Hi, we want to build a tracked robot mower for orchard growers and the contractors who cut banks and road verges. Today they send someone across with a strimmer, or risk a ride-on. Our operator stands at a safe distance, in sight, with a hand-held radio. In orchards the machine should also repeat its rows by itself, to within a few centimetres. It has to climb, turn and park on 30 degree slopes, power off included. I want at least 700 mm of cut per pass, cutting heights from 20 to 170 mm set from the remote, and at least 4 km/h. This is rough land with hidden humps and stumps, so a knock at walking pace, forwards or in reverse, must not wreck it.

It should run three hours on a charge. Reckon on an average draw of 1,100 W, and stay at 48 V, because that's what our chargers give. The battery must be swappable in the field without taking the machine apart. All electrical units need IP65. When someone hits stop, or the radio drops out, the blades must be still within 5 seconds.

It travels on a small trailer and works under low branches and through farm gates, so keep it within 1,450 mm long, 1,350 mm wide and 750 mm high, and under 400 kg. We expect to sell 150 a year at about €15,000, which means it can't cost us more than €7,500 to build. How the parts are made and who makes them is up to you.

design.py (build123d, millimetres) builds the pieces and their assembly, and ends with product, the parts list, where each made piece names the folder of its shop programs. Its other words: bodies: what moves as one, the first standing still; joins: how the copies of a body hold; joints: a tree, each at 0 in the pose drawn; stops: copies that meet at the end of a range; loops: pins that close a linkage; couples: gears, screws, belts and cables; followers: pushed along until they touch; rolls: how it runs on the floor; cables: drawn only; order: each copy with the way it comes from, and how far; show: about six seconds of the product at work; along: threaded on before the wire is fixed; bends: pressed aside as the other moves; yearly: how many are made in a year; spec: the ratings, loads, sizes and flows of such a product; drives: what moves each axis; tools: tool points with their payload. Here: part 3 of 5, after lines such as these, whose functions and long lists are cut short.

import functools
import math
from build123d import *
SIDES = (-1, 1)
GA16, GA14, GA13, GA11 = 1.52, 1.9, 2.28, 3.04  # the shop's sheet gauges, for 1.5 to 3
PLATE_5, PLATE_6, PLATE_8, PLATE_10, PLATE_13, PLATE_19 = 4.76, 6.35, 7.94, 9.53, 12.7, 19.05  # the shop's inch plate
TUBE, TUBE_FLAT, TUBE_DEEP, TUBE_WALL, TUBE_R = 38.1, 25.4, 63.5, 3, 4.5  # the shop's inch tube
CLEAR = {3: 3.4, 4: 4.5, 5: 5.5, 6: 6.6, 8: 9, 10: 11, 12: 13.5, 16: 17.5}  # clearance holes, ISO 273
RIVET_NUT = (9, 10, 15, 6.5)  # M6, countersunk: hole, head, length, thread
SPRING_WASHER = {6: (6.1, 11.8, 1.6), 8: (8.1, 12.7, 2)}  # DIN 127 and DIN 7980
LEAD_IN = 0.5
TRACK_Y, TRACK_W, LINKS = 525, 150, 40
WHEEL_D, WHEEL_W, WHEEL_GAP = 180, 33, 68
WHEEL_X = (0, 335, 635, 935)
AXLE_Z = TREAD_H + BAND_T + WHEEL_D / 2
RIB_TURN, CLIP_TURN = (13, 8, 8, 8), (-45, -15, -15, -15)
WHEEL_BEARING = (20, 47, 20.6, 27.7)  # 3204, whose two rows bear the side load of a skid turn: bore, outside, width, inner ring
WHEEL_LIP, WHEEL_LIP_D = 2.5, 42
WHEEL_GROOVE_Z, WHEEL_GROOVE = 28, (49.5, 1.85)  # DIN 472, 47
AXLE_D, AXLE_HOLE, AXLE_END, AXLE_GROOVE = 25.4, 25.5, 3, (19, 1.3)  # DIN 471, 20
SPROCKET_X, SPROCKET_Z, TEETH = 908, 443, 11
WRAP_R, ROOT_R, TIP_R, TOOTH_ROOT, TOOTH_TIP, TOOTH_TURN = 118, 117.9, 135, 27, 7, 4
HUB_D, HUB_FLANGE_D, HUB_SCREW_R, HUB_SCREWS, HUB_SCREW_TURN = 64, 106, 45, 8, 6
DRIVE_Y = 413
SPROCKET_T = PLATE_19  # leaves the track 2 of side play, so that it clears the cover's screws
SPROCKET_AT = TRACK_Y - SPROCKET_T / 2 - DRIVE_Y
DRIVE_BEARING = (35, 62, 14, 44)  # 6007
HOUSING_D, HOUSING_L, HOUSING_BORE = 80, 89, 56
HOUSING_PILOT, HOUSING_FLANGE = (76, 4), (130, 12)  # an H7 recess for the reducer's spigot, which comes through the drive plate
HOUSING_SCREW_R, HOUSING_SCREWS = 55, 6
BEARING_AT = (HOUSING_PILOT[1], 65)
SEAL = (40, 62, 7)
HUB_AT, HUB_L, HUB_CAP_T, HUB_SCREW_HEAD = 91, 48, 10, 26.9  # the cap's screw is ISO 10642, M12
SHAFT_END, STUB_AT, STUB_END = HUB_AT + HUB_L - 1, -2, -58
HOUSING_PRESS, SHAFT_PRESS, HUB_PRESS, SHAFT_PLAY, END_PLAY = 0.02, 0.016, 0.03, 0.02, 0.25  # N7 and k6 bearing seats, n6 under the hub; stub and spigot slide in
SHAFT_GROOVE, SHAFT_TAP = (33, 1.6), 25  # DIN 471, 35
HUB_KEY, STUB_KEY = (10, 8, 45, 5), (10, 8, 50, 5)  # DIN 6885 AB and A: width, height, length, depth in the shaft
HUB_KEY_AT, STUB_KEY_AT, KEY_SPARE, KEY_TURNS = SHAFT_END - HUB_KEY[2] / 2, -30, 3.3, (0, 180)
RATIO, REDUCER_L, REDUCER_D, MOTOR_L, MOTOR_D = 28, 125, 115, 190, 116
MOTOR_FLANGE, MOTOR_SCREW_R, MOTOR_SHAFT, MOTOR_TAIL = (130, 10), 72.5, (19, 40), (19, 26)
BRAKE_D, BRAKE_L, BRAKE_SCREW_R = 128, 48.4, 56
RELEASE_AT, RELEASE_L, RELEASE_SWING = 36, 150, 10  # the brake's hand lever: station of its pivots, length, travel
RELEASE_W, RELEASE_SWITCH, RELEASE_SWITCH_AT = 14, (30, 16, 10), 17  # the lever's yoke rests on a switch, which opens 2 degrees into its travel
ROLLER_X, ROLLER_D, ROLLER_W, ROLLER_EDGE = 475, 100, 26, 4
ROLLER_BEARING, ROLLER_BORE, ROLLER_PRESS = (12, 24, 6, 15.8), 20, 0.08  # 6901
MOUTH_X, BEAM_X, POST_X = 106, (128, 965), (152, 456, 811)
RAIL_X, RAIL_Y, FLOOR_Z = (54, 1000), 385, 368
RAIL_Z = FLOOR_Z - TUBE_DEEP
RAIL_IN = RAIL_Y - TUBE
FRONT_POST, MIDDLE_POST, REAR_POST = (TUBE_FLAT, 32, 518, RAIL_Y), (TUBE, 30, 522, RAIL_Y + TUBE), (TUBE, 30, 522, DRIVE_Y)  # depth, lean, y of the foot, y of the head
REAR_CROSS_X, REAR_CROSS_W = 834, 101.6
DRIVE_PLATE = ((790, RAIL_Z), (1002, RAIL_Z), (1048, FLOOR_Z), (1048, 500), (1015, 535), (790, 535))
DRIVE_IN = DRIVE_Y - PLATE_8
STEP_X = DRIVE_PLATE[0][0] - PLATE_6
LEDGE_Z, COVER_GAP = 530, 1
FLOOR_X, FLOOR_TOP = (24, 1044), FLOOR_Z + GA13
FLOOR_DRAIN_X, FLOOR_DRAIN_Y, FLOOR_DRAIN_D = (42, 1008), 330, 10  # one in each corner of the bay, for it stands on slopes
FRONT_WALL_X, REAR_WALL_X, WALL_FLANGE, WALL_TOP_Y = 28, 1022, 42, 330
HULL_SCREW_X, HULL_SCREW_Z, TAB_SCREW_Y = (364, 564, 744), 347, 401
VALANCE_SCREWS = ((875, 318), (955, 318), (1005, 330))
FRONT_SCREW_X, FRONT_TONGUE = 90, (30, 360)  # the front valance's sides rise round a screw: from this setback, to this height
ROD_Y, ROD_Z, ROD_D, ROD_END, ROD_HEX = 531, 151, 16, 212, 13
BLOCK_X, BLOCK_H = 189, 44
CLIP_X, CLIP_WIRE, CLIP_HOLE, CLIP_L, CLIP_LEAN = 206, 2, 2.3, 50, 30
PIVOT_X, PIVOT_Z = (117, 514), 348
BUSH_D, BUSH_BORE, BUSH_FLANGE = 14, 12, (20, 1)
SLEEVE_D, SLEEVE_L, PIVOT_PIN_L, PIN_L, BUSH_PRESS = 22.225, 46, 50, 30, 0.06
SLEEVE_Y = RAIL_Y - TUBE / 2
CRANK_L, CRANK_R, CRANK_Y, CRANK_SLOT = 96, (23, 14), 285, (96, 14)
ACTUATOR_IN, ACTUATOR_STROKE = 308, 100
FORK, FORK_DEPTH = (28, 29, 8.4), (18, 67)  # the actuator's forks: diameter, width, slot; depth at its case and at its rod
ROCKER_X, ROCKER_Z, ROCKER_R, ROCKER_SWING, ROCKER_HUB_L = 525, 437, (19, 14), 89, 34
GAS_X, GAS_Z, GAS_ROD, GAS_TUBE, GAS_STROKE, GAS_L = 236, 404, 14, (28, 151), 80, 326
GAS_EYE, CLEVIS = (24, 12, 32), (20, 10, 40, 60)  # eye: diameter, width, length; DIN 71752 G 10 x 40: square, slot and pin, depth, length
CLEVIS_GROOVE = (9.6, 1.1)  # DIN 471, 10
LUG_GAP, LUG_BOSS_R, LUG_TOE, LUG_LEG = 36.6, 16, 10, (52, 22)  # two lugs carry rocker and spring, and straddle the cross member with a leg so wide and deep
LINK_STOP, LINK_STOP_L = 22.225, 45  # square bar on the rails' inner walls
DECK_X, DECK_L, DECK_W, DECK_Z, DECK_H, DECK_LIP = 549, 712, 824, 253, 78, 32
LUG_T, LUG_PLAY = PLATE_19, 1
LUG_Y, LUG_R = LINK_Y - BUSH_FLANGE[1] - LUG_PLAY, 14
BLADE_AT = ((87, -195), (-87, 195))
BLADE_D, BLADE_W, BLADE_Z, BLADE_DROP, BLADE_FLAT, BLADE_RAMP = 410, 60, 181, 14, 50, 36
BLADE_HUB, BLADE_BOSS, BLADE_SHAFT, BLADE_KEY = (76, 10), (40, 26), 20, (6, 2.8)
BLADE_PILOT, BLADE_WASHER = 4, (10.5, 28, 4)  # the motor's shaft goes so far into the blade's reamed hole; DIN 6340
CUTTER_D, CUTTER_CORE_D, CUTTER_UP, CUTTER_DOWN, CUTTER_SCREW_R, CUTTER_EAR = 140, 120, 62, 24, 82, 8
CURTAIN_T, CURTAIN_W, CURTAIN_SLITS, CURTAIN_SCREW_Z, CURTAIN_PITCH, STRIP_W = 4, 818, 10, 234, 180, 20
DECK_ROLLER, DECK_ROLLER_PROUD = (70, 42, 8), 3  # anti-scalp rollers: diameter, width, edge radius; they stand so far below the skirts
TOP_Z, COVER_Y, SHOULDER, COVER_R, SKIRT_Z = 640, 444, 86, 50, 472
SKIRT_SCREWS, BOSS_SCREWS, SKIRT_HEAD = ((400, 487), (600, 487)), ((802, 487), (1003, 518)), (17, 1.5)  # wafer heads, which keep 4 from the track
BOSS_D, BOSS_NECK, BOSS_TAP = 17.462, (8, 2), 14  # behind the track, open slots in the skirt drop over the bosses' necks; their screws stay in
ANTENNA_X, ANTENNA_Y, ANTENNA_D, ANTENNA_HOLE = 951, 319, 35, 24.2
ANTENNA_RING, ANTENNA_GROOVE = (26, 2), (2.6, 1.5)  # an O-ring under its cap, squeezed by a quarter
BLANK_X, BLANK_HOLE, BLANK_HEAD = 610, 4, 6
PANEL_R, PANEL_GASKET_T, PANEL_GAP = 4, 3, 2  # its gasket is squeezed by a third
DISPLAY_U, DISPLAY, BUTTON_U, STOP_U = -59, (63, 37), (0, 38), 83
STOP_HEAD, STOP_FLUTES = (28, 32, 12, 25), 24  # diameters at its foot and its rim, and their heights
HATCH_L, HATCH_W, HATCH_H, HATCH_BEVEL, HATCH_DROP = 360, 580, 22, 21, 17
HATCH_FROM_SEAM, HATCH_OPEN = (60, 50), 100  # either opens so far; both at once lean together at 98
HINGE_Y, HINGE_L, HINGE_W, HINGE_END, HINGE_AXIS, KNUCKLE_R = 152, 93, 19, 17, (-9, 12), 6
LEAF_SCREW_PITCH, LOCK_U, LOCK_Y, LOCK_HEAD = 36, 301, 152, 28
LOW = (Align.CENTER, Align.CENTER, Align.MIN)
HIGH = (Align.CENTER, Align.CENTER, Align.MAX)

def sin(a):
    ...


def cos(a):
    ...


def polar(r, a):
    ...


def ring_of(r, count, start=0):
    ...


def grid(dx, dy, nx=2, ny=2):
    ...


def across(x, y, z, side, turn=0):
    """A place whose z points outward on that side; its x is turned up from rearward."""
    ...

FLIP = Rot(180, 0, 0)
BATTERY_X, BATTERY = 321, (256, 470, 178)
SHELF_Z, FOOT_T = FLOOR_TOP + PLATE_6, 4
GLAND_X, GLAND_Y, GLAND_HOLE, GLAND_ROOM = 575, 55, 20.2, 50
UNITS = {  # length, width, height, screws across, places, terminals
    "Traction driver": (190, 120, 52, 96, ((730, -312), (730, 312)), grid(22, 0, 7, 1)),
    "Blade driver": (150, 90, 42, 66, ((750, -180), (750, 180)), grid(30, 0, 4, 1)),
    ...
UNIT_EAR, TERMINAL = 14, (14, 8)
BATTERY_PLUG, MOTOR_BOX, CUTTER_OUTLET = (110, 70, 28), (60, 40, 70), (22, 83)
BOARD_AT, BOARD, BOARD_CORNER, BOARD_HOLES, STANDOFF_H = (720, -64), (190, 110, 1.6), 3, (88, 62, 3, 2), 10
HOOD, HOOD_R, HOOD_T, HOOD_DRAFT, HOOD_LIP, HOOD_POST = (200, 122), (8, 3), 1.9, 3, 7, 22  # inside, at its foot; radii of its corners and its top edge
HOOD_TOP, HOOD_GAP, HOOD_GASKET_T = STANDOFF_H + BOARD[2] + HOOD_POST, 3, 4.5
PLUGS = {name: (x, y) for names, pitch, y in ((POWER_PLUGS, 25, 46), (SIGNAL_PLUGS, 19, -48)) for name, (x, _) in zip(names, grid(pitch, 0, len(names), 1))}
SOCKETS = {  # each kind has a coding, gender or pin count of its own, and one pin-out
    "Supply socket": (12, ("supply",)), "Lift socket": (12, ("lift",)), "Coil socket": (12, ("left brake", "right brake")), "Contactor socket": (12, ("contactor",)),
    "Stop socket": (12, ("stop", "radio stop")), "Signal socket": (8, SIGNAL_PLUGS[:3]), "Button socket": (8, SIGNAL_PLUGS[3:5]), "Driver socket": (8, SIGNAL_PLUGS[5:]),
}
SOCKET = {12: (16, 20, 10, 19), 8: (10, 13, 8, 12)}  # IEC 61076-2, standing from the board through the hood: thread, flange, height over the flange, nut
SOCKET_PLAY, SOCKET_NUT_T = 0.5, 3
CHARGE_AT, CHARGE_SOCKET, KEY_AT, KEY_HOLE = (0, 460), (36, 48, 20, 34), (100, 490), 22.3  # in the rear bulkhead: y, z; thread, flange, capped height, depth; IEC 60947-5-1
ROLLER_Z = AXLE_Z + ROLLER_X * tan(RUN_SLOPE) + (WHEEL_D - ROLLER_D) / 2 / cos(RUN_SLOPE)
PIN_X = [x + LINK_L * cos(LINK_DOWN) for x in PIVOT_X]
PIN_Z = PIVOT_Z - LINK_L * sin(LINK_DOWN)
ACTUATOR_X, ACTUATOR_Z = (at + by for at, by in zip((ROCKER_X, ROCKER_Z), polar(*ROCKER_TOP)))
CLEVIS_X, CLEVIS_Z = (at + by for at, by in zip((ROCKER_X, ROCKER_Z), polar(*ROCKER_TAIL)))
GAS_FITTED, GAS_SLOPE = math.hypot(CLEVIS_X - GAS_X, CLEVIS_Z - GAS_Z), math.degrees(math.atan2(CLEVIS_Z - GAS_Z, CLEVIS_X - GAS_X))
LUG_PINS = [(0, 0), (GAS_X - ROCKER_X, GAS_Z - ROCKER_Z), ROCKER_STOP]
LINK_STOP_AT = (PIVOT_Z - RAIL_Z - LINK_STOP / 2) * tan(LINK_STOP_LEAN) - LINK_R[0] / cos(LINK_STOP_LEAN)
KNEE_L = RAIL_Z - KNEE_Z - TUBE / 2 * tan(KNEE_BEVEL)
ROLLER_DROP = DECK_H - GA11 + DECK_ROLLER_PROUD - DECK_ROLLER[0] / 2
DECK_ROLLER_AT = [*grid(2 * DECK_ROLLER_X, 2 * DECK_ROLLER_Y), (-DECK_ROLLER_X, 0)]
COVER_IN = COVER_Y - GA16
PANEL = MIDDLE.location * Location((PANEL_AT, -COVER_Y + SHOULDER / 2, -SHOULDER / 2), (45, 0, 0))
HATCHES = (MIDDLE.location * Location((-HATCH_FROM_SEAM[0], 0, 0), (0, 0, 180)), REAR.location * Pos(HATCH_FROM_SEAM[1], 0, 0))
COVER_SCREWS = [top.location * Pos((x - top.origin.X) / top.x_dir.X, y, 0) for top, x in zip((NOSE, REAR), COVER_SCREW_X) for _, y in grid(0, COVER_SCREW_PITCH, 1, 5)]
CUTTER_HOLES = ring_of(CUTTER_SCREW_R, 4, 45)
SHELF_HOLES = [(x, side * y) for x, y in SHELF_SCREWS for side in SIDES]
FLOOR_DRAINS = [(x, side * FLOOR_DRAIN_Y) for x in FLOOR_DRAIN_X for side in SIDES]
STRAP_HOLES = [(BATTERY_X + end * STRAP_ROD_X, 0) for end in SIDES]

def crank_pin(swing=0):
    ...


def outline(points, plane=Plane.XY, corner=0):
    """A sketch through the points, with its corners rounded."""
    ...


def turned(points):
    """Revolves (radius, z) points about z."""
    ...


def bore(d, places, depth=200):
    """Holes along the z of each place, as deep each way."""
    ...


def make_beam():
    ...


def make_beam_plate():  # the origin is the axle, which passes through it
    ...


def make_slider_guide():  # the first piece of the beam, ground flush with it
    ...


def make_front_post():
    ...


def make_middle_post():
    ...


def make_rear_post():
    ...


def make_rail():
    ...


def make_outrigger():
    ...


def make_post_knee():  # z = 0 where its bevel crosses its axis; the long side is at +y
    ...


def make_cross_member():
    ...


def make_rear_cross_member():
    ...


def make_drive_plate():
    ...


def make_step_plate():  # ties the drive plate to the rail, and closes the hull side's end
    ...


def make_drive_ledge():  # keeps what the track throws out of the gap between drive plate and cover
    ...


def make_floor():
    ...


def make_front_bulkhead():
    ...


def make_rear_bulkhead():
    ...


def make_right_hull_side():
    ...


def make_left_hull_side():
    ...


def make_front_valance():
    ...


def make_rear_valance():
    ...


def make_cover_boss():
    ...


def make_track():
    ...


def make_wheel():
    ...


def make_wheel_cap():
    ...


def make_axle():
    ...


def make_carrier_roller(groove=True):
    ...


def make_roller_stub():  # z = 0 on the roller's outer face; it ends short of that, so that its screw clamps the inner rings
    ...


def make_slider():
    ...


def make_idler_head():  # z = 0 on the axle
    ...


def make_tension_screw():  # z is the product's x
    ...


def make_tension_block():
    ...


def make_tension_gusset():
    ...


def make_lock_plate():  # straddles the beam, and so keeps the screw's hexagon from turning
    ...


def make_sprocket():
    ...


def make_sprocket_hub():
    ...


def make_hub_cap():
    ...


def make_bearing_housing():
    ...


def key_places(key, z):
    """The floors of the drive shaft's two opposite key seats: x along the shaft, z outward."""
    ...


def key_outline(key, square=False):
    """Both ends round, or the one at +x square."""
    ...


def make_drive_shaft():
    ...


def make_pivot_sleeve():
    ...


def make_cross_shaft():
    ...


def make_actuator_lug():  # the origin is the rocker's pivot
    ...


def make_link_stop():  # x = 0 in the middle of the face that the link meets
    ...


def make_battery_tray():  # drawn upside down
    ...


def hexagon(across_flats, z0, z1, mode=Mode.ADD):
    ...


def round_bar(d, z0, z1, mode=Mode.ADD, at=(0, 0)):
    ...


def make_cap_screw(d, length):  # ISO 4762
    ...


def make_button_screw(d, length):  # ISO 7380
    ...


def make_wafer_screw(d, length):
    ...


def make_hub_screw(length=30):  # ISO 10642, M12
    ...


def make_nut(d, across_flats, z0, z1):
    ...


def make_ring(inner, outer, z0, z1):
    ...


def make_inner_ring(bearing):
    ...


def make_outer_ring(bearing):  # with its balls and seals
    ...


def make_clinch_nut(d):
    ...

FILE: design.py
@functools.cache
def make_lock_nut(d):  # ISO 7040
    flats, steel, high = {6: (10, 5.2, 7), 10: (16, 8.4, 11.4)}[d]
    with BuildPart() as nut:
        hexagon(flats, 0, steel)
        turned([(0, steel), (0.47 * flats, steel), (0.47 * flats, high - 0.07 * flats), (0.4 * flats, high), (0, high)])
        bore(d, [(0, 0)])
    return nut.part


def make_spring_washer(d):
    inner, outer, thick = SPRING_WASHER[d]
    return make_ring(inner, outer, 0, thick)


def make_rivet_nut():  # drawn before it is set
    hole, head, length, threaded = RIVET_NUT
    with BuildPart() as nut:
        turned([(3.6, 0), (head / 2, 0), (hole / 2, (hole - head) / 2), (hole / 2, LEAD_IN - length), (hole / 2 - LEAD_IN, -length), (3, -length), (3, threaded - length), (3.6, threaded - length)])
    return nut.part


def make_blanking_plug():
    r, head = BLANK_HOLE / 2, BLANK_HEAD / 2
    with BuildPart() as plug:
        turned([(0, 0.8), (head - 0.5, 0.8), (head, 0), (r, 0), (r, -GA16), (r + 0.4, -GA16), (r - 0.6, -5), (0, -5)])
    return plug.part


def make_floor_drain():  # a grommet with a duckbill, which lets water out and nothing in; z = 0 on the floor
    r = FLOOR_DRAIN_D / 2
    with BuildPart() as drain:
        turned([(r - 2, 0.8), (r + 2, 0.8), (r + 2.5, 0), (r, 0), (r, -GA13), (r + 1, -GA13), (r - 0.5, -6), (r - 0.5, -14), (0, -14), (0, -6), (r - 2, -6)])
        for side in SIDES:
            extrude(outline([(side * r, -6), (side * r, -14), (side * 0.8, -14)], Plane.XZ), r, both=True, mode=Mode.SUBTRACT)
        Box(0.2, r + 1, 28, mode=Mode.SUBTRACT)
    return drain.part


def make_clevis_pin():  # z = 0 under its head; grooved for a DIN 471 ring of 10
    r, wide, groove = CLEVIS[1] / 2 - 0.02, CLEVIS[0] + 0.2, CLEVIS_GROOVE[0] / 2
    with BuildPart() as pin:
        turned([(0, 2), (r + 2, 2), (r + 2, 0), (r, 0), (r, -wide), (groove, -wide), (groove, -wide - CLEVIS_GROOVE[1]), (r, -wide - CLEVIS_GROOVE[1]),
                (r, LEAD_IN - wide - 3), (r - LEAD_IN, -wide - 3), (0, -wide - 3)])
    return pin.part


def make_deck_roller():
    d, width, edge = DECK_ROLLER
    with BuildPart() as roller:
        Cylinder(d / 2, width)
        fillet(roller.edges().filter_by(GeomType.CIRCLE), edge)
        bore(BUSH_BORE + 0.2, [(0, 0)])
    return roller.part


def make_wing_nut():  # DIN 315, M6
    wing = [(5.5, 2.8), (11.4, 7.2), (15, 13.8), (10.2, 15.6), (4.5, 7.6)]
    with BuildPart() as nut:
        Cone(6, 4.8, 7.8, align=LOW)
        extrude(outline(wing + [(-u, w) for u, w in wing[::-1]], Plane.XZ), 1.2, both=True)
        bore(6, [(0, 0)])
    return nut.part


def make_r_clip():  # DIN 11024; its straight leg points to +x, and the pin stands at the origin
    grip, loop, bend, y = 8.6, 2.4 * CLIP_WIRE, 2 * CLIP_WIRE, 3.2 * CLIP_WIRE
    x = math.sqrt((grip + bend) ** 2 - y**2)
    back = -x - math.sqrt((bend + loop) ** 2 - (y - loop) ** 2)
    f, g, tip = loop / (loop + bend), grip / (grip + bend), CLIP_L + back - loop - CLIP_WIRE / 2
    with BuildPart() as clip:
        with BuildLine() as wire:
            arc = Line((tip, 0), (back, 0))
            for end in ((back + f * (-x - back), loop + f * (y - loop)), (-g * x, g * y), (g * x, g * y), (x + 0.77 * bend, y - 0.64 * bend)):
                arc = TangentArc(arc @ 1, end, tangent=arc % 1)
        with BuildSketch(Plane((tip, 0, 0), z_dir=(-1, 0, 0))):
            Circle(CLIP_WIRE / 2)
        sweep(path=wire.line)
    return clip.part


def make_standoff(high):  # M3, male and female
    with BuildPart() as post:
        hexagon(5.5, 0, high)
        round_bar(3, -6, 0)
        round_bar(3, high - 7, high, Mode.SUBTRACT)
    return post.part


@functools.cache
def make_key(size, square=False):  # DIN 6885 A, or AB
    with BuildPart() as key:
        extrude(key_outline(size, square), size[1])
    return key.part


@functools.cache
def make_bush(length):
    with BuildPart() as bush:
        round_bar(BUSH_D + BUSH_PRESS, BUSH_FLANGE[1] - length, 0)
        round_bar(BUSH_FLANGE[0], 0, BUSH_FLANGE[1])
        bore(BUSH_BORE + 0.04, [(0, 0)])
    return bush.part

def make_bore_circlip():  # DIN 472, 47 x 1.75; its gap is at -y
    r = WHEEL_GROOVE[0] / 2
    eyes = [polar(r - 4.4, -90 + side * 18) for side in SIDES]
    with BuildPart() as clip:
        with BuildSketch():
            Circle(r)
            with Locations((0, -0.9)):
                Circle(r - 3.5, mode=Mode.SUBTRACT)
            with Locations(*eyes):
                Circle(2.6)
                Circle(1.25, mode=Mode.SUBTRACT)
            Rectangle(7.3, 2 * r, align=(Align.CENTER, Align.MAX), mode=Mode.SUBTRACT)
        extrude(amount=1.75)
    return clip.part


@functools.cache
def make_shaft_circlip(groove, width, thick):  # DIN 471
    r = groove / 2
    with BuildPart() as clip:
        with BuildSketch():
            with Locations((0, 0.2 * width)):
                Circle(r + 0.8 * width)
            with Locations(*[(side * 3.8, -r - 1) for side in SIDES]):
                Circle(2.4)
                Circle(1, mode=Mode.SUBTRACT)
            Circle(r, mode=Mode.SUBTRACT)
            Rectangle(3.6, 4 * r, align=(Align.CENTER, Align.MAX), mode=Mode.SUBTRACT)
        extrude(amount=thick)
    return clip.part


def make_shaft_seal():  # DIN 3760 AS; its air side is z = 0
    r, outer, w = SEAL[0] / 2, SEAL[1] / 2, SEAL[2]
    with BuildPart() as seal:
        turned([(r, 0.3), (r + 1.5, 0), (outer, 0), (outer, w), (outer - 3, w), (outer - 3, 2), (r + 2.4, 2), (r + 2.4, w - 0.4), (r + 1.6, w - 0.4), (r, 5), (r + 1.4, 2), (r, 0.8)])
    return seal.part


def make_gland():  # M20 x 1.5
    with BuildPart() as gland:
        hexagon(25, 0, 6.5)
        turned([(0, -9), (10, -9), (10, 6.5), (12, 6.5), (12, 22), (9, 27), (0, 27)])
        bore(13, [(0, 0)])
    return gland.part


# Bought units

REDUCER_SCREW_TAP, OUTPUT_L, CORE_D, GUARD_CUP = 14, 56, 56, 16
SPIGOT_L, OUTPUT_D = 11, 50  # the shaft's circlip turns in the spigot's mouth
STOP_BLOCK, BUTTON_L, DISPLAY_T = (30, 36, 32), 30, 16
RELEASE = Location((0, 0, RELEASE_AT), (0, -90, 0))


def keyed_bore(d, width, spare, z0, z1, turns=(0,)):
    round_bar(d, z0, z1, Mode.SUBTRACT)
    with Locations(*[Location((0, 0, z0), (0, 0, turn)) for turn in turns]):
        Box(d / 2 + spare, width, z1 - z0, align=(Align.MIN, Align.CENTER, Align.MIN), mode=Mode.SUBTRACT)


def keyed_shaft(d, width, proud, z0, z1):
    round_bar(d, z0, z1)
    with Locations((0, 0, z0 + 3)):
        Box(d / 2 + proud, width, z1 - z0 - 6, align=(Align.MIN, Align.CENTER, Align.MIN))


def square_flange(z0, z1):
    with BuildSketch(Plane.XY.offset(z0)) as flange:
        RectangleRounded(MOTOR_FLANGE[0], MOTOR_FLANGE[0], 14)
    extrude(flange.sketch, z1 - z0)


def make_reducer_case():  # z = 0 on the drive plate's inner face
    with BuildPart() as case:
        round_bar(REDUCER_D, -REDUCER_L, 0)
        round_bar(HOUSING_FLANGE[0], -20, 0)
        square_flange(-REDUCER_L, 16 - REDUCER_L)
        round_bar(HOUSING_PILOT[0] - SHAFT_PLAY, 0, SPIGOT_L)
        chamfer(case.edges().sort_by(Axis.Z)[-1], LEAD_IN)
        round_bar(CORE_D + 0.4, 7.9 - REDUCER_L, -3.9, Mode.SUBTRACT)
        bore(OUTPUT_D + 0.2, [(0, 0)])
        round_bar(MOTOR_D - 20, -REDUCER_L, 4 - REDUCER_L, Mode.SUBTRACT)
        for at in ring_of(HOUSING_SCREW_R, HOUSING_SCREWS):
            round_bar(8, -REDUCER_SCREW_TAP, 0, Mode.SUBTRACT, at)
        for at in ring_of(MOTOR_SCREW_R, 4, 45):
            round_bar(8, -REDUCER_L, 16 - REDUCER_L, Mode.SUBTRACT, at)
    return case.part


def make_reducer_output():
    with BuildPart() as output:
        round_bar(CORE_D, -4 - OUTPUT_L, -4)
        round_bar(OUTPUT_D, -4, STUB_AT + PLATE_8 - 1)
        keyed_bore(DRIVE_BEARING[0], STUB_KEY[0], KEY_SPARE, STUB_END + PLATE_8 - 2, SPIGOT_L, KEY_TURNS)
        round_bar(20.2, -4 - OUTPUT_L, 1 - OUTPUT_L, Mode.SUBTRACT)
    return output.part


def make_reducer_input():
    with BuildPart() as sun:
        round_bar(CORE_D, 8 - REDUCER_L, -4.1 - OUTPUT_L)
        round_bar(20, -4.1 - OUTPUT_L, -OUTPUT_L)
        keyed_bore(MOTOR_SHAFT[0], 6, 2.8, 8 - REDUCER_L, MOTOR_SHAFT[1] + 2 - REDUCER_L)
    return sun.part


def make_drive_stator():  # z = 0 on its flange; the terminal box is at +y
    with BuildPart() as motor:
        round_bar(MOTOR_D, -MOTOR_L, 0)
        with BuildSketch(Plane.XY.offset(20 - MOTOR_L)):
            with PolarLocations(MOTOR_D / 2, 20, 9):
                Rectangle(12, 4)
        extrude(amount=MOTOR_L - 50)
        square_flange(-MOTOR_FLANGE[1], 0)
        round_bar(BRAKE_D, -MOTOR_L, 18 - MOTOR_L)
        round_bar(MOTOR_D - 20.1, 0, 3)
        with Locations((0, MOTOR_D / 2 + 10, -MOTOR_L / 2)):
            Box(*MOTOR_BOX)
        round_bar(CORE_D + 0.4, 15 - MOTOR_L, -15, Mode.SUBTRACT)
        bore(MOTOR_SHAFT[0] + 0.2, [(0, 0)], MOTOR_L)
        bore(CLEAR[8], ring_of(MOTOR_SCREW_R, 4, 45), MOTOR_FLANGE[1])
        for at in ring_of(BRAKE_SCREW_R, 3, 90):
            round_bar(6, -MOTOR_L, 15 - MOTOR_L, Mode.SUBTRACT, at)
    return motor.part


def make_drive_rotor():
    with BuildPart() as rotor:
        round_bar(CORE_D, 15.2 - MOTOR_L, -15.2)
        round_bar(MOTOR_SHAFT[0], -MOTOR_L, 6)
        keyed_shaft(MOTOR_SHAFT[0], 6, 2.5, 6, MOTOR_SHAFT[1])
        keyed_shaft(MOTOR_TAIL[0], 6, 2.5, -MOTOR_L - MOTOR_TAIL[1], -MOTOR_L)
    return rotor.part


def make_brake_body():  # z = 0 on the motor's steel tail shield
    holes = ring_of(BRAKE_SCREW_R, 3, -90)
    with BuildPart() as brake:
        round_bar(BRAKE_D, 16.2, BRAKE_L)
        chamfer(brake.edges().sort_by(Axis.Z)[-1], 1)
        round_bar(BRAKE_D - 1, 9.1, 16.2)
        for at in holes:
            round_bar(10, 0, 10, at=at)
        with Locations(RELEASE):
            Cylinder(4, BRAKE_D + 14)
        bore(35, [(0, 0)])
        bore(6.4, holes)
    return brake.part


def make_brake_lever():  # a yoke on the brake's two pivots, with its handle at -y
    r = BRAKE_D / 2 + 3
    with BuildPart() as yoke:
        with BuildSketch(Plane.XY.offset(RELEASE_AT)):
            for radius, mode in ((r + 4, Mode.ADD), (r, Mode.SUBTRACT)):
                SlotCenterPoint((0, r), (0, 0), 2 * radius, mode=mode)
            with Locations((0, 8)):
                Rectangle(4 * r, 4 * r, align=(Align.CENTER, Align.MIN), mode=Mode.SUBTRACT)
        extrude(amount=RELEASE_W / 2, both=True)
        with Locations(Location((0, -r - 2, RELEASE_AT), (90, 0, 0))):
            Cylinder(4, RELEASE_L - r - 2, align=LOW)
        with Locations((0, -RELEASE_L, RELEASE_AT)):
            Sphere(10)
        bore(8.1, [RELEASE])
    return yoke.part


def make_release_switch():  # on the brake's rim, with its plunger under the yoke's crown; the coil's leads join its cable
    length, high, wide = RELEASE_SWITCH
    with BuildPart() as switch:
        with Locations((0, -BRAKE_D / 2 - high / 2 + 1, RELEASE_SWITCH_AT)):
            Box(length, high + 2, wide, align=LOW)
        round_bar(BRAKE_D, 0, BRAKE_L, Mode.SUBTRACT)
        round_bar(3, RELEASE_SWITCH_AT + wide, RELEASE_AT - RELEASE_W / 2, at=(0, -BRAKE_D / 2 - 5))
    return switch.part


def make_brake_disc():
    with BuildPart() as disc:
        round_bar(100, 0.1, 9)
        round_bar(34, 0.1, 20)
        keyed_bore(MOTOR_TAIL[0], 6, 2.8, 0, 20)
    return disc.part


def make_blade_stator():  # z = 0 on the deck's top; the cable leaves toward +y
    with BuildPart() as motor:
        round_bar(CUTTER_CORE_D, -CUTTER_DOWN, CUTTER_UP)
        chamfer(motor.edges().sort_by(Axis.Z)[-1], 3)
        with BuildSketch(Plane.XY.offset(CUTTER_EAR)):
            with PolarLocations(CUTTER_CORE_D / 2, 36, 5):
                Rectangle(CUTTER_D - CUTTER_CORE_D, 4)
        extrude(amount=CUTTER_UP - CUTTER_EAR - 4)
        with BuildSketch():
            Circle(CUTTER_D / 2 + 0.5)
            with PolarLocations(0, 2, 45):
                SlotCenterToCenter(2 * CUTTER_SCREW_R, 20)
            with Locations(Rot(0, 0, -45)):
                SlotCenterToCenter(2 * CUTTER_SCREW_R, 20)
        extrude(amount=CUTTER_EAR)
        with Locations(Location((0, 0, CUTTER_UP / 2), (-90, 0, 0))):
            Cylinder(CUTTER_OUTLET[0] / 2, CUTTER_OUTLET[1], align=LOW)
        round_bar(BLADE_BOSS[0] + 18, -CUTTER_DOWN - GUARD_CUP, -CUTTER_DOWN)  # guard cup against wrapped grass
        round_bar(BLADE_BOSS[0] + 3, -CUTTER_DOWN - GUARD_CUP, -CUTTER_DOWN, Mode.SUBTRACT)
        round_bar(CUTTER_CORE_D - 39.6, 10 - CUTTER_DOWN, CUTTER_UP - 10, Mode.SUBTRACT)
        round_bar(BLADE_SHAFT + 8.2, -CUTTER_DOWN, 0, Mode.SUBTRACT)
        bore(CLEAR[8], CUTTER_HOLES)
    return motor.part


BLADE_HUB_Z = BLADE_Z + BLADE_DROP + PLATE_5 - DECK_Z
BLADE_SHAFT_END, BLADE_TAP = BLADE_HUB_Z - BLADE_PILOT, 24


def make_blade_rotor():
    with BuildPart() as rotor:
        round_bar(CUTTER_CORE_D - 40, 10.2 - CUTTER_DOWN, CUTTER_UP - 10.2)
        round_bar(BLADE_SHAFT + 8, BLADE_HUB_Z + BLADE_BOSS[1], 0)
        keyed_shaft(BLADE_SHAFT, BLADE_KEY[0], 2.5, BLADE_HUB_Z, BLADE_HUB_Z + BLADE_BOSS[1])
        round_bar(BLADE_SHAFT - SHAFT_PLAY, BLADE_SHAFT_END, BLADE_HUB_Z)
        chamfer(rotor.edges().sort_by(Axis.Z)[0], LEAD_IN)
        round_bar(10, BLADE_SHAFT_END, BLADE_SHAFT_END + BLADE_TAP, Mode.SUBTRACT)
    return rotor.part


def fork(z, depth):
    """A slotted eye round a pin along y at the height z; its slot ends so far up from the pin, and its root 5 beyond."""
    d, width, slot = FORK
    root = depth + math.copysign(5, depth)
    with BuildPart() as eye:
        Cylinder(d / 2, width, rotation=(90, 0, 0))
        with Locations((0, 0, root / 2)):
            Box(d, width, abs(root))
        Box(2 * d, slot, 2 * abs(depth), mode=Mode.SUBTRACT)
        bore(BUSH_BORE + 0.2, [Rot(90, 0, 0)])
    add(Pos(0, 0, z) * eye.part)


def make_actuator_case():  # the rear pin lies along y at the origin, the rod points to +z, the motor lies at -x
    with BuildPart() as case:
        with BuildSketch(Plane.XY.offset(18)):
            with Locations((-23, 0)):
                SlotCenterToCenter(46, 52)
        extrude(amount=45)
        round_bar(42, 63, 155, at=(-46, 0))
        mouth = ACTUATOR_IN - FORK_DEPTH[1] - 7
        round_bar(38, 63, mouth)
        round_bar(41, mouth - 14, mouth)
        round_bar(25.3, 63, mouth, Mode.SUBTRACT)
        fork(0, FORK_DEPTH[0])
    return case.part


def make_actuator_rod():  # drawn fully in
    with BuildPart() as rod:
        round_bar(25, 63, ACTUATOR_IN - FORK_DEPTH[1] - 3)
        fork(ACTUATOR_IN, -FORK_DEPTH[1])
    return rod.part


def make_gas_spring():  # its eye's pin lies along y at the origin, and its rod points to +z
    (d, width, neck), (tube_d, length) = GAS_EYE, GAS_TUBE
    with BuildPart() as spring:
        round_bar(tube_d, neck, neck + length)
        fillet(spring.edges().filter_by(GeomType.CIRCLE), 3)
        round_bar(GAS_ROD + 0.2, neck + 6, neck + length, Mode.SUBTRACT)
        Cylinder(d / 2, width, rotation=(90, 0, 0))
        Box(0.8 * d, width, neck, align=LOW)
        bore(BUSH_BORE + 0.1, [Rot(90, 0, 0)])
    return spring.part


def make_gas_spring_rod():  # with its clevis, whose pin lies along y at the origin
    square, slot, depth, length = CLEVIS
    with BuildPart() as rod:
        round_bar(GAS_ROD, GAS_EYE[2] + 8 + GAS_STROKE - GAS_L, -length)
        round_bar(square - 2, -length, 10 - length)
        with Locations((0, 0, 10 - length)):
            Box(square, square, length - 10, align=LOW)
        Cylinder(square / 2, square, rotation=(90, 0, 0))
        Box(square, slot, 2 * depth, mode=Mode.SUBTRACT)
        bore(slot, [Rot(90, 0, 0)])
    return rod.part


def make_hinge_base():  # in the hatch's coordinates; its back wall stops the leaf
    (u, w), stop = HINGE_AXIS, (KNUCKLE_R - 5 * cos(HATCH_OPEN)) / sin(HATCH_OPEN)
    with BuildPart() as base:
        extrude(outline([(-HINGE_W, 0), (-2, 0), (-2, 4), (u - stop, 4), (u - stop, w + 5), (-HINGE_W, w + 5)], Plane.XZ), HINGE_L / 2, both=True)
        for end in SIDES:
            with BuildSketch(Plane.XZ.offset(end * (HINGE_L - HINGE_END) / 2)):
                with Locations((u, w)):
                    Circle(KNUCKLE_R)
                    Rectangle(2 * KNUCKLE_R, w, align=(Align.CENTER, Align.MAX))
            extrude(amount=HINGE_END / 2, both=True)
        for end in SIDES:
            round_bar(5, 0, 9.5, Mode.SUBTRACT, (u, end * (HINGE_L - HINGE_END) / 2))
        with Locations((u, 0, w)):
            Cylinder(2, HINGE_L, rotation=(90, 0, 0))
    return base.part


def make_hinge_leaf():
    u, w = HINGE_AXIS
    with BuildPart() as leaf:
        with BuildSketch(Plane.XZ):
            with Locations((u, w)):
                Circle(KNUCKLE_R)
                Rectangle(-u, 2 * KNUCKLE_R, align=(Align.MIN, Align.CENTER))
                Circle(2.02, mode=Mode.SUBTRACT)
        extrude(amount=HINGE_L / 2 - HINGE_END - 0.1, both=True)
        bore(4, [Location((0, end * LEAF_SCREW_PITCH / 2, w), (0, 90, 0)) for end in SIDES], 6.5)
    return leaf.part


LOCK_GRIP, CAM_L, CAM_W, CAM_T, CAM_RAMP = HATCH_H + GA16, 35, 20, 4, 2.5


def make_lock_barrel():  # z = 0 on the hatch
    with BuildPart() as barrel:
        round_bar(19, 0.2 - LOCK_GRIP, 0)
        Box(19, 16, 2 * LOCK_GRIP, mode=Mode.INTERSECT)
        turned([(0, 0), (LOCK_HEAD / 2, 0), (LOCK_HEAD / 2, 1.5), (LOCK_HEAD / 2 - 2.5, 4), (0, 4)])
        bore(13.1, [(0, 0)])
        round_bar(20.2, 1, 4, Mode.SUBTRACT)
    return barrel.part


def make_lock_plug():
    with BuildPart() as plug:
        round_bar(20, 1.1, 3.8)
        round_bar(13, -LOCK_GRIP, 1.1)
        with Locations((0, 0, -LOCK_GRIP)):
            Box(8, 8, CAM_T, align=HIGH)
    return plug.part


def make_lock_cam():  # with its screw; locked, it points to +x; its ramped edge draws the hatch onto the gasket
    under, middle = -LOCK_GRIP - CAM_T, (CAM_L - CAM_W / 2) / 2
    with BuildPart() as cam:
        with BuildSketch(Plane.XY.offset(under)):
            SlotCenterPoint((middle, 0), (0, 0), CAM_W)
        extrude(amount=CAM_T - CAM_RAMP)
        extrude(cam.faces().sort_by(Axis.Z)[-1], CAM_RAMP, taper=70)
        round_bar(15, under, -LOCK_GRIP)
        with Locations((0, 0, under)):
            Box(8, 8, CAM_T, align=LOW, mode=Mode.SUBTRACT)
        hexagon(12, under - 4, under)
    return cam.part


def make_antenna():  # a low cap on the cover, with its stem through it
    with BuildPart() as antenna:
        turned([(0, -22), (12, -22), (12, 0), (ANTENNA_D / 2, 0), (ANTENNA_D / 2 - 1, 3), (10, 3), (9.5, 2.2), (0, 2.2)])
        with BuildSketch():
            Circle((sum(ANTENNA_RING) + ANTENNA_GROOVE[0]) / 2)
            Circle((sum(ANTENNA_RING) - ANTENNA_GROOVE[0]) / 2, mode=Mode.SUBTRACT)
        extrude(amount=ANTENNA_GROOVE[1], mode=Mode.SUBTRACT)
    return antenna.part


def make_o_ring(inside, cord):
    with BuildPart() as ring:
        Torus((inside + cord) / 2, cord / 2)
    return ring.part


def make_stop_body():  # z = 0 on the panel
    with BuildPart() as body:
        round_bar(28, 0, 7)
        chamfer(body.edges().sort_by(Axis.Z)[-1], 1)
        round_bar(22, -13, 0)
        round_bar(18.3, -5, 7, Mode.SUBTRACT)
        round_bar(19, -22, -13)
    return body.part


def make_stop_contacts():
    with BuildPart() as block:
        with Locations((0, 0, -13)):
            Box(*STOP_BLOCK, align=HIGH)
        round_bar(19, -22, -13, Mode.SUBTRACT)
    return block.part


def make_stop_head():
    foot, rim, low, high = STOP_HEAD
    with BuildPart() as head:
        turned([(0, low), (foot / 2, low), (rim / 2, high - 5), (rim / 2, high), (0, high)])
        fillet(head.edges().sort_by(Axis.Z)[-1], 4)
        with BuildSketch(Plane.XY.offset(low)):
            with PolarLocations(rim / 2 - 0.3, STOP_FLUTES):
                Circle(1.2)
        extrude(amount=high - low - 4.5, mode=Mode.SUBTRACT)
        round_bar(18, 0, low)
    return head.part


def make_key_switch():  # z = 0 on the bulkhead
    with BuildPart() as body:
        round_bar(30, 0, 9)
        chamfer(body.edges().sort_by(Axis.Z)[-1], 1.5)
        round_bar(22, -13, 0)
        round_bar(19.3, 2, 9, Mode.SUBTRACT)
        round_bar(19, -22, -13)
    return body.part


def make_key_barrel():  # with its key
    with BuildPart() as barrel:
        round_bar(19, 2.1, 10.5)
        with BuildSketch(Plane.XZ):
            with Locations((0, 10)):
                Rectangle(8, 14, align=(Align.CENTER, Align.MIN))
            with Locations((0, 32)):
                RectangleRounded(24, 20, 7)
        extrude(amount=1, both=True)
    return barrel.part


def make_charge_socket():  # z = 0 on the bulkhead; drawn with its cap screwed on
    shank, flange, high, deep = CHARGE_SOCKET
    with BuildPart() as socket:
        turned([(0, -deep), (shank / 2 - 1, -deep), (shank / 2, 1 - deep), (shank / 2, 0), (flange / 2, 0), (flange / 2, 4), (flange / 2 - 3, 4), (flange / 2 - 3, high - 2), (flange / 2 - 5, high), (0, high)])
    return socket.part


@functools.cache
def make_socket(size):  # z = 0 on the board; its flange seals under the hood with an O-ring
    shank, flange, high, _ = SOCKET[size]
    top = HOOD_POST + high
    with BuildPart() as socket:
        turned([(0, 0), (size / 2 + 1, 0), (size / 2 + 1, HOOD_POST - 3), (flange / 2, HOOD_POST - 3), (flange / 2, HOOD_POST), (shank / 2, HOOD_POST), (shank / 2, top - LEAD_IN), (shank / 2 - LEAD_IN, top),
                (size / 2, top), (size / 2, HOOD_POST + 1), (0.35 * size, HOOD_POST + 1), (0.35 * size, top), (0, top)])
    return socket.part


def make_socket_nut(size):
    return make_nut(SOCKET[size][0], SOCKET[size][3], 0, SOCKET_NUT_T)


def make_button_body():
    with BuildPart() as body:
        turned([(0, -BUTTON_L), (7, -BUTTON_L), (7, -16), (9.5, -16), (9.5, 0), (11.5, 0), (11.5, 1), (10.5, 2), (7.4, 2), (7.4, -6), (0, -6)])
    return body.part


def make_button_cap():
    with BuildPart() as cap:
        round_bar(14.5, -3.5, 2.3)
    return cap.part


def make_display():  # z = 0 on the panel's back; its window comes through the panel
    with BuildPart() as display:
        Box(DISPLAY[0] + 4, DISPLAY[1] + 4, DISPLAY_T, align=HIGH)
        Box(DISPLAY[0] - 3.4, DISPLAY[1] - 3.4, GA11, align=LOW)
    return display.part


def make_battery():
    length, width, high = BATTERY
    with BuildPart() as pack:
        with BuildSketch():
            RectangleRounded(length, width, 8)
        extrude(amount=high)
        chamfer(pack.edges().group_by(Axis.Z)[0], 3)
        for side in SIDES:
            with BuildSketch(Plane.XZ.offset(side * (width / 2 - 30))):  # handles
                with Locations((0, high)):
                    RectangleRounded(130, 56, 14)
                    RectangleRounded(112, 40, 6, mode=Mode.SUBTRACT)
            extrude(amount=6, both=True)
        y, plug, rise = BATTERY_PLUG
        with Locations((length / 2 - plug / 2, y, high)):  # 350 A plug and socket
            Box(plug, plug, rise, align=LOW)
        round_bar(40, high, high + 20, at=(length / 2 - 40, -y))  # isolator
    return pack.part


@functools.cache
def make_unit(name):
    """A boxed electric unit with an ear at each end."""
    length, width, high, span, _, terminals = UNITS[name]
    with BuildPart() as unit:
        with BuildSketch():
            RectangleRounded(length, width, 4)
        extrude(amount=FOOT_T)
        with BuildSketch():
            RectangleRounded(length - 2 * UNIT_EAR, width - 2, 4)
        extrude(amount=high)
        chamfer(unit.edges().group_by(Axis.Z)[-1], 1.5)
        if span:
            with Locations(*[(0, side * y, high) for side in SIDES for y in range(22, width // 2 - 4, 9)]):  # cooling grooves
                Box(length, 5, high, mode=Mode.SUBTRACT)
        for at in terminals:  # studs and keyed sockets
            round_bar(TERMINAL[0], high, high + TERMINAL[1], at=at)
        bore(CLEAR[4], grid(length - UNIT_EAR, span, 2, 2 if span else 1))
    return unit.part


# Where the copies stand

WHEELS = [across(x, TRACK_Y, AXLE_Z, side, turn) * face * Pos(0, 0, WHEEL_GAP / 2) for side in SIDES for x, turn in zip(WHEEL_X, RIB_TURN) for face in (Pos(), FLIP)]
WHEEL_CLIPS = [place * Location((0, 0, WHEEL_GROOVE_Z + 0.05), (0, 0, CLIP_TURN[k // 2 % 4] - RIB_TURN[k // 2 % 4])) for k, place in enumerate(WHEELS)]
ROLLERS = [across(ROLLER_X, TRACK_Y, ROLLER_Z, side) for side in SIDES]
ROLLER_BEARINGS = [place * face * Pos(0, 0, ROLLER_W / 2 - ROLLER_BEARING[2]) for place in ROLLERS for face in (Pos(), FLIP)]
DRIVES = [across(SPROCKET_X, DRIVE_Y, SPROCKET_Z, side) for side in SIDES]
SHAFTS = [across(SPROCKET_X, DRIVE_Y, SPROCKET_Z, side, TOOTH_TURN) for side in SIDES]
MOTORS = [across(SPROCKET_X, DRIVE_IN - REDUCER_L, SPROCKET_Z, side, 90 + 90 * side) for side in SIDES]
BRAKES = [place * Pos(0, 0, -MOTOR_L) * FLIP for place in MOTORS]
RODS = [Location(Plane((0, side * ROD_Y, ROD_Z), x_dir=(0, -side * sin(CLIP_LEAN), cos(CLIP_LEAN)), z_dir=(1, 0, 0))) for side in SIDES]
R_CLIPS = [place * Location((0, 0, CLIP_X), (90, 0, 0)) for place in RODS]
DECK = Pos(DECK_X, 0, DECK_Z)
CUTTERS = [DECK * Location((x, y, 0), (0, 0, 90 + 90 * side)) for (x, y), side in zip(BLADE_AT, SIDES)]
BLADES = [place * Location((0, 0, BLADE_HUB_Z), (0, 0, 30)) for place in CUTTERS]
CURTAINS = [Location(Plane((DECK_X + end * DECK_L / 2, 0, CURTAIN_SCREW_Z), x_dir=(0, end, 0), z_dir=(end, 0, 0))) for end in SIDES]
LINK_PINS = [across(x, LUG_Y - LUG_T, PIN_Z, side) for x in PIN_X for side in SIDES]
FORK_PINS = [across(x, CRANK_Y - FORK[1] / 2, z, 1) for x, z in ((ACTUATOR_X, ACTUATOR_Z), crank_pin())]
ACTUATOR_WAY = (Vector(crank_pin()[0], 0, crank_pin()[1]) - Vector(ACTUATOR_X, 0, ACTUATOR_Z)).normalized()
ACTUATOR = Location(Plane((ACTUATOR_X, CRANK_Y, ACTUATOR_Z), x_dir=ACTUATOR_WAY.cross(Vector(0, 1, 0)), z_dir=ACTUATOR_WAY))
ROCKER = across(ROCKER_X, CRANK_Y, ROCKER_Z, 1)
ROCKER_PINS = [across(ROCKER_X + u, CRANK_Y - LUG_GAP / 2 - PLATE_6, ROCKER_Z + w, 1) for u, w in LUG_PINS]
GAS_SPRING = Location((GAS_X, CRANK_Y, GAS_Z), (0, 90 - GAS_SLOPE, 0))
CLEVIS_PIN = across(CLEVIS_X, CRANK_Y + CLEVIS[0] / 2, CLEVIS_Z, 1)
ROLLER_FORKS = [DECK * Pos(x, y, -GA11) for x, y in DECK_ROLLER_AT]
DECK_ROLLERS = [place * across(0, 0, -ROLLER_DROP, 1 if y < 0 else -1) for place, (_, y) in zip(ROLLER_FORKS, DECK_ROLLER_AT)]  # their screws go in from the roomier side
HINGES = [hatch * Pos(0, side * HINGE_Y, 0) for hatch in HATCHES for side in SIDES]
LOCKS = [hatch * Pos(LOCK_U, side * LOCK_Y, HATCH_H) for hatch in HATCHES for side in SIDES]
PANEL_BACK = PANEL * Pos(0, 0, PANEL_GAP)
PANEL_FACE = PANEL_BACK * Pos(0, 0, GA11)
ANTENNAS = [Pos(ANTENNA_X, side * ANTENNA_Y, TOP_Z) for side in SIDES]
BOARD_FACE, HOOD_FACE = Pos(*BOARD_AT, SHELF_Z + STANDOFF_H + BOARD[2]), Pos(*BOARD_AT, SHELF_Z + HOOD_TOP + HOOD_T)
GLANDS = [Pos(GLAND_X, side * GLAND_Y, FLOOR_TOP) for side in SIDES]


def post_places(post, x):
    return [Location((x, side * post[2], AXLE_Z)) * Rot(0, 0, 90 - 90 * side) * Rot(post[1], 0, 0) for side in SIDES]


def upright(x, y, z, thickness, side):
    """For a plate drawn in the side view, with its inner face at y on that side."""
    return across(x, -(side * y + max(side, 0) * thickness), z, -1)


def crosswise(x, y, z, thickness, side):
    """For a plate drawn as seen along the machine, its x outward from y on that side, with its front face at x."""
    return Location(Plane((x + thickness * (side < 0), side * y, z), x_dir=(0, side, 0), z_dir=(side, 0, 0)))


def unit_copies(name):
    return [Pos(x, y, SHELF_Z) * make_unit(name) for x, y in UNITS[name][4]]


def socket_copies(name):
    size, names = SOCKETS[name]
    return at(around([BOARD_FACE], [PLUGS[plug] for plug in names]), make_socket(size))


def at(places, piece, z=0):
    """Copies of a piece, each so far along the z of its place."""
    return [place * Pos(0, 0, z) * piece for place in places]


def around(places, points, z=0):
    return [place * Pos(x, y, z) for place in places for x, y in points]


if __name__ == "__main__":
    assembly = Compound(children=[
        *at([Pos(0, side * TRACK_Y, AXLE_Z - TUBE / 2) for side in SIDES], make_beam()),  # Beam
        *at([upright(x, TRACK_Y + y, AXLE_Z, PLATE_6, side) for side in SIDES for x in WHEEL_X[1:] for y in (TUBE / 2, -TUBE / 2 - PLATE_6)], make_beam_plate()),  # Beam plate
        *at([Location((MOUTH_X, side * TRACK_Y, AXLE_Z - TUBE / 2), (0, 90, 0)) for side in SIDES], make_slider_guide()),  # Slider guide
        *at(post_places(FRONT_POST, POST_X[0]), make_front_post()),  # Front post
        *at(post_places(MIDDLE_POST, POST_X[1]), make_middle_post()),  # Middle post
        *at(post_places(REAR_POST, POST_X[2]), make_rear_post()),  # Rear post
        *at([Pos(0, side * SLEEVE_Y, RAIL_Z + TUBE_DEEP / 2) for side in SIDES], make_rail()),  # Rail
        *at([Pos(ROLLER_X, side * (RAIL_Y + TUBE / 2), RAIL_Z + TUBE_DEEP / 2) for side in SIDES], make_outrigger()),  # Outrigger
        *at([Location((POST_X[1], side * (RAIL_Y + TUBE / 2), RAIL_Z), (0, 0, 90 - 90 * side)) for side in SIDES], make_post_knee(), -KNEE_L),  # Post knee
        *at([Pos(x, 0, FLOOR_Z - TUBE / 2) for x in (RAIL_X[0] + TUBE_FLAT / 2, POST_X[1])], make_cross_member()),  # Cross member
        Pos(REAR_CROSS_X, 0, RAIL_Z - TUBE_FLAT / 2) * make_rear_cross_member(),  # Rear cross member-1
        *at([upright(SPROCKET_X, DRIVE_IN, SPROCKET_Z, PLATE_8, side) for side in SIDES], make_drive_plate()),  # Drive plate
        *at([crosswise(STEP_X, 0, 0, PLATE_6, side) for side in SIDES], make_step_plate()),  # Step plate
        *at([Pos((DRIVE_PLATE[0][0] + REAR_WALL_X) / 2, side * (DRIVE_Y + COVER_IN - COVER_GAP) / 2, LEDGE_Z) for side in SIDES], make_drive_ledge()),  # Drive ledge

        Pos(0, 0, FLOOR_Z) * make_floor(),  # Floor-1
        Location() * make_front_bulkhead(),  # Front bulkhead-1
        Location() * make_rear_bulkhead(),  # Rear bulkhead-1
        Location() * make_front_valance(),  # Front valance-1
        Location() * make_rear_valance(),  # Rear valance-1
        *at([across(x, DRIVE_Y, z, side) for side in SIDES for x, z in BOSS_SCREWS], make_cover_boss()),  # Cover boss
        *at([across(x, COVER_IN, z, side) for side in SIDES for x, z in BOSS_SCREWS], make_wafer_screw(6, 10), BOSS_NECK[1]),  # Boss screw
        *at([across(x, SLEEVE_Y, PIVOT_Z, side) for x in PIVOT_X for side in SIDES], make_pivot_sleeve()),  # Pivot sleeve
        *at([across(x, TRACK_Y, AXLE_Z, side) for side in SIDES for x in WHEEL_X], make_axle()),  # Axle
        *at(ROLLERS, make_roller_stub(), ROLLER_W / 2),  # Roller stub
        *at([crosswise(BLOCK_X, TRACK_Y, AXLE_Z, PLATE_13, side) for side in SIDES], make_tension_block()),  # Tension block
        *at([upright(BLOCK_X, TRACK_Y + TUBE / 2, AXLE_Z, PLATE_5, side) for side in SIDES], make_tension_gusset()),  # Tension gusset
        *at([upright(ROCKER_X, CRANK_Y + y, ROCKER_Z, PLATE_6, 1) for y in (-LUG_GAP / 2 - PLATE_6, LUG_GAP / 2)], make_actuator_lug()),  # Actuator lug
        *at([Pos(x + LINK_STOP_AT, side * (RAIL_IN - LINK_STOP / 2), RAIL_Z + LINK_STOP / 2) for x in PIVOT_X for side in SIDES], make_link_stop()),  # Link stop
        Pos(BATTERY_X, 0, FLOOR_TOP) * FLIP * make_battery_tray(),  # Battery tray-1
        Location() * make_left_hull_side(),  # Left hull side-1
        Location() * make_right_hull_side(),  # Right hull side-1
        *at([across(x, RAIL_Y + GA16, HULL_SCREW_Z, side) for side in SIDES for x in HULL_SCREW_X], make_button_screw(6, 16)),  # Hull screw
        *at([across(x, RAIL_Y, HULL_SCREW_Z, side) for side in SIDES for x in HULL_SCREW_X], make_rivet_nut()),  # Rail nut
        *at([across(FRONT_SCREW_X, RAIL_Y + GA16, HULL_SCREW_Z, side) for side in SIDES], make_button_screw(6, 16)),  # Front valance screw
        *at([across(FRONT_SCREW_X, RAIL_Y, HULL_SCREW_Z, side) for side in SIDES], make_rivet_nut()),  # Front valance nut
        *at([Location((STEP_X - GA16, side * TAB_SCREW_Y, HULL_SCREW_Z), (0, -90, 0)) for side in SIDES], make_cap_screw(6, 8)),  # Tab screw
        *at([across(x, DRIVE_Y, z, side) for side in SIDES for x, z in VALANCE_SCREWS], make_button_screw(6, 16)),  # Valance screw
        *at([across(x, DRIVE_IN - GA16, z, side) * FLIP for side in SIDES for x, z in VALANCE_SCREWS], make_clinch_nut(6)),  # Valance nut
        *at([across(x, COVER_IN - GA16, z, side) * FLIP for side in SIDES for x, z in SKIRT_SCREWS], make_clinch_nut(6)),  # Hull side nut
        *at([place * FLIP for place in COVER_SCREWS], make_clinch_nut(6), GA16 + GA14),  # Bulkhead nut
        *at([Pos(x, y, FLOOR_Z) * FLIP for x, y in SHELF_HOLES + STRAP_HOLES], make_clinch_nut(6)),  # Floor nut
        *at([Pos(x, y, FLOOR_TOP) for x, y in FLOOR_DRAINS], make_floor_drain()),  # Floor drain
        # Running gear
        *at([Pos(0, side * TRACK_Y, 0) for side in SIDES], make_track()),  # Track
        *at(WHEELS, make_wheel()),  # Wheel
        *at(WHEELS, make_inner_ring(WHEEL_BEARING), WHEEL_LIP),  # Wheel bearing inner
        *at(WHEELS, make_outer_ring(WHEEL_BEARING), WHEEL_LIP),  # Wheel bearing outer
        *at(WHEELS, make_shaft_circlip(AXLE_GROOVE[0], 2.6, 1.2), WHEEL_LIP + WHEEL_BEARING[2] + 0.05),  # Axle circlip
        *at(WHEELS, make_wheel_cap(), WHEEL_LIP + WHEEL_BEARING[2]),  # Wheel cap
        *at(WHEEL_CLIPS, make_bore_circlip()),  # Wheel circlip
        *at(ROLLERS, make_carrier_roller()),  # Carrier roller
        *at(ROLLER_BEARINGS, make_inner_ring(ROLLER_BEARING)),  # Roller bearing inner
        *at(ROLLER_BEARINGS, make_outer_ring(ROLLER_BEARING)),  # Roller bearing outer
        *at(ROLLERS, make_ring(12.2, 15, 0, ROLLER_W - 2 * ROLLER_BEARING[2]), ROLLER_BEARING[2] - ROLLER_W / 2),  # Roller spacer
        *at(ROLLERS, make_ring(6.4, 15, 0, 1.6), ROLLER_W / 2),  # Roller washer
        *at(ROLLERS, make_button_screw(6, 12), ROLLER_W / 2 + 1.6),  # Roller screw
        *at([Pos(0, side * TRACK_Y, AXLE_Z - TUBE / 2) for side in SIDES], make_slider()),  # Slider
        *at([Location((0, side * TRACK_Y, AXLE_Z), (0, 0, 90 - 90 * side)) for side in SIDES], make_idler_head()),  # Idler head
        *at(RODS, make_tension_screw()),  # Tension screw
        *at([crosswise(BLOCK_X + PLATE_13, TRACK_Y, AXLE_Z, GA11, side) for side in SIDES], make_lock_plate()),  # Lock plate
        *at(R_CLIPS, make_r_clip()),  # Spring clip
        # Track drives
        *at(SHAFTS, make_sprocket(), SPROCKET_AT),  # Sprocket
        *at(SHAFTS, make_sprocket_hub(), HUB_AT),  # Sprocket hub
        *at(around(SHAFTS, ring_of(HUB_SCREW_R, HUB_SCREWS, HUB_SCREW_TURN)), make_button_screw(8, 30), SPROCKET_AT + SPROCKET_T),  # Sprocket screw
        *at(SHAFTS, make_hub_cap(), HUB_AT + HUB_L),  # Hub cap
        *at(SHAFTS, make_hub_screw(), HUB_AT + HUB_L + HUB_CAP_T),  # Hub screw
        *at(SHAFTS, make_drive_shaft()),  # Drive shaft
        *at([place * seat for place in SHAFTS for seat in key_places(HUB_KEY, HUB_KEY_AT)], make_key(HUB_KEY, True)),  # Hub key
        *at([place * seat for place in SHAFTS for seat in key_places(STUB_KEY, STUB_KEY_AT)], make_key(STUB_KEY)),  # Reducer key
        *at(SHAFTS, make_shaft_circlip(SHAFT_GROOVE[0], 3.9, 1.5), BEARING_AT[0] - END_PLAY - 1.55),  # Drive circlip
        *at([place * Pos(0, 0, z) for place in SHAFTS for z in BEARING_AT], make_inner_ring(DRIVE_BEARING)),  # Drive bearing inner
        *at([place * Pos(0, 0, z) for place in DRIVES for z in BEARING_AT], make_outer_ring(DRIVE_BEARING)),  # Drive bearing outer
        *at([place * FLIP for place in DRIVES], make_shaft_seal(), 1 - HOUSING_L),  # Shaft seal
        *at(DRIVES, make_bearing_housing()),  # Bearing housing
        *at(around(DRIVES, ring_of(HOUSING_SCREW_R, HOUSING_SCREWS)), make_cap_screw(8, 30), HOUSING_FLANGE[1]),  # Housing screw
        *at(DRIVES, make_reducer_case(), -PLATE_8),  # Reducer case
        *at(SHAFTS, make_reducer_output(), -PLATE_8),  # Reducer output
        *at(MOTORS, make_reducer_input(), REDUCER_L),  # Reducer input
        *at(MOTORS, make_drive_stator()),  # Drive motor
        *at(MOTORS, make_drive_rotor()),  # Drive rotor
        *at([place * FLIP for place in around(MOTORS, ring_of(MOTOR_SCREW_R, 4, 45))], make_cap_screw(8, 25), MOTOR_FLANGE[1]),  # Motor screw
        *at(BRAKES, make_brake_body()),  # Brake
        *at(BRAKES, make_brake_disc()),  # Brake disc
        *at(BRAKES, make_brake_lever()),  # Brake lever
        *at(BRAKES, make_release_switch()),  # Release switch
        *at(around(BRAKES, ring_of(BRAKE_SCREW_R, 3, -90)), make_cap_screw(6, 60), BRAKE_L),  # Brake screw
        # Lift
        *at([across(x, 0, PIVOT_Z, 1) for x in PIVOT_X], make_cross_shaft()),  # Cross shaft
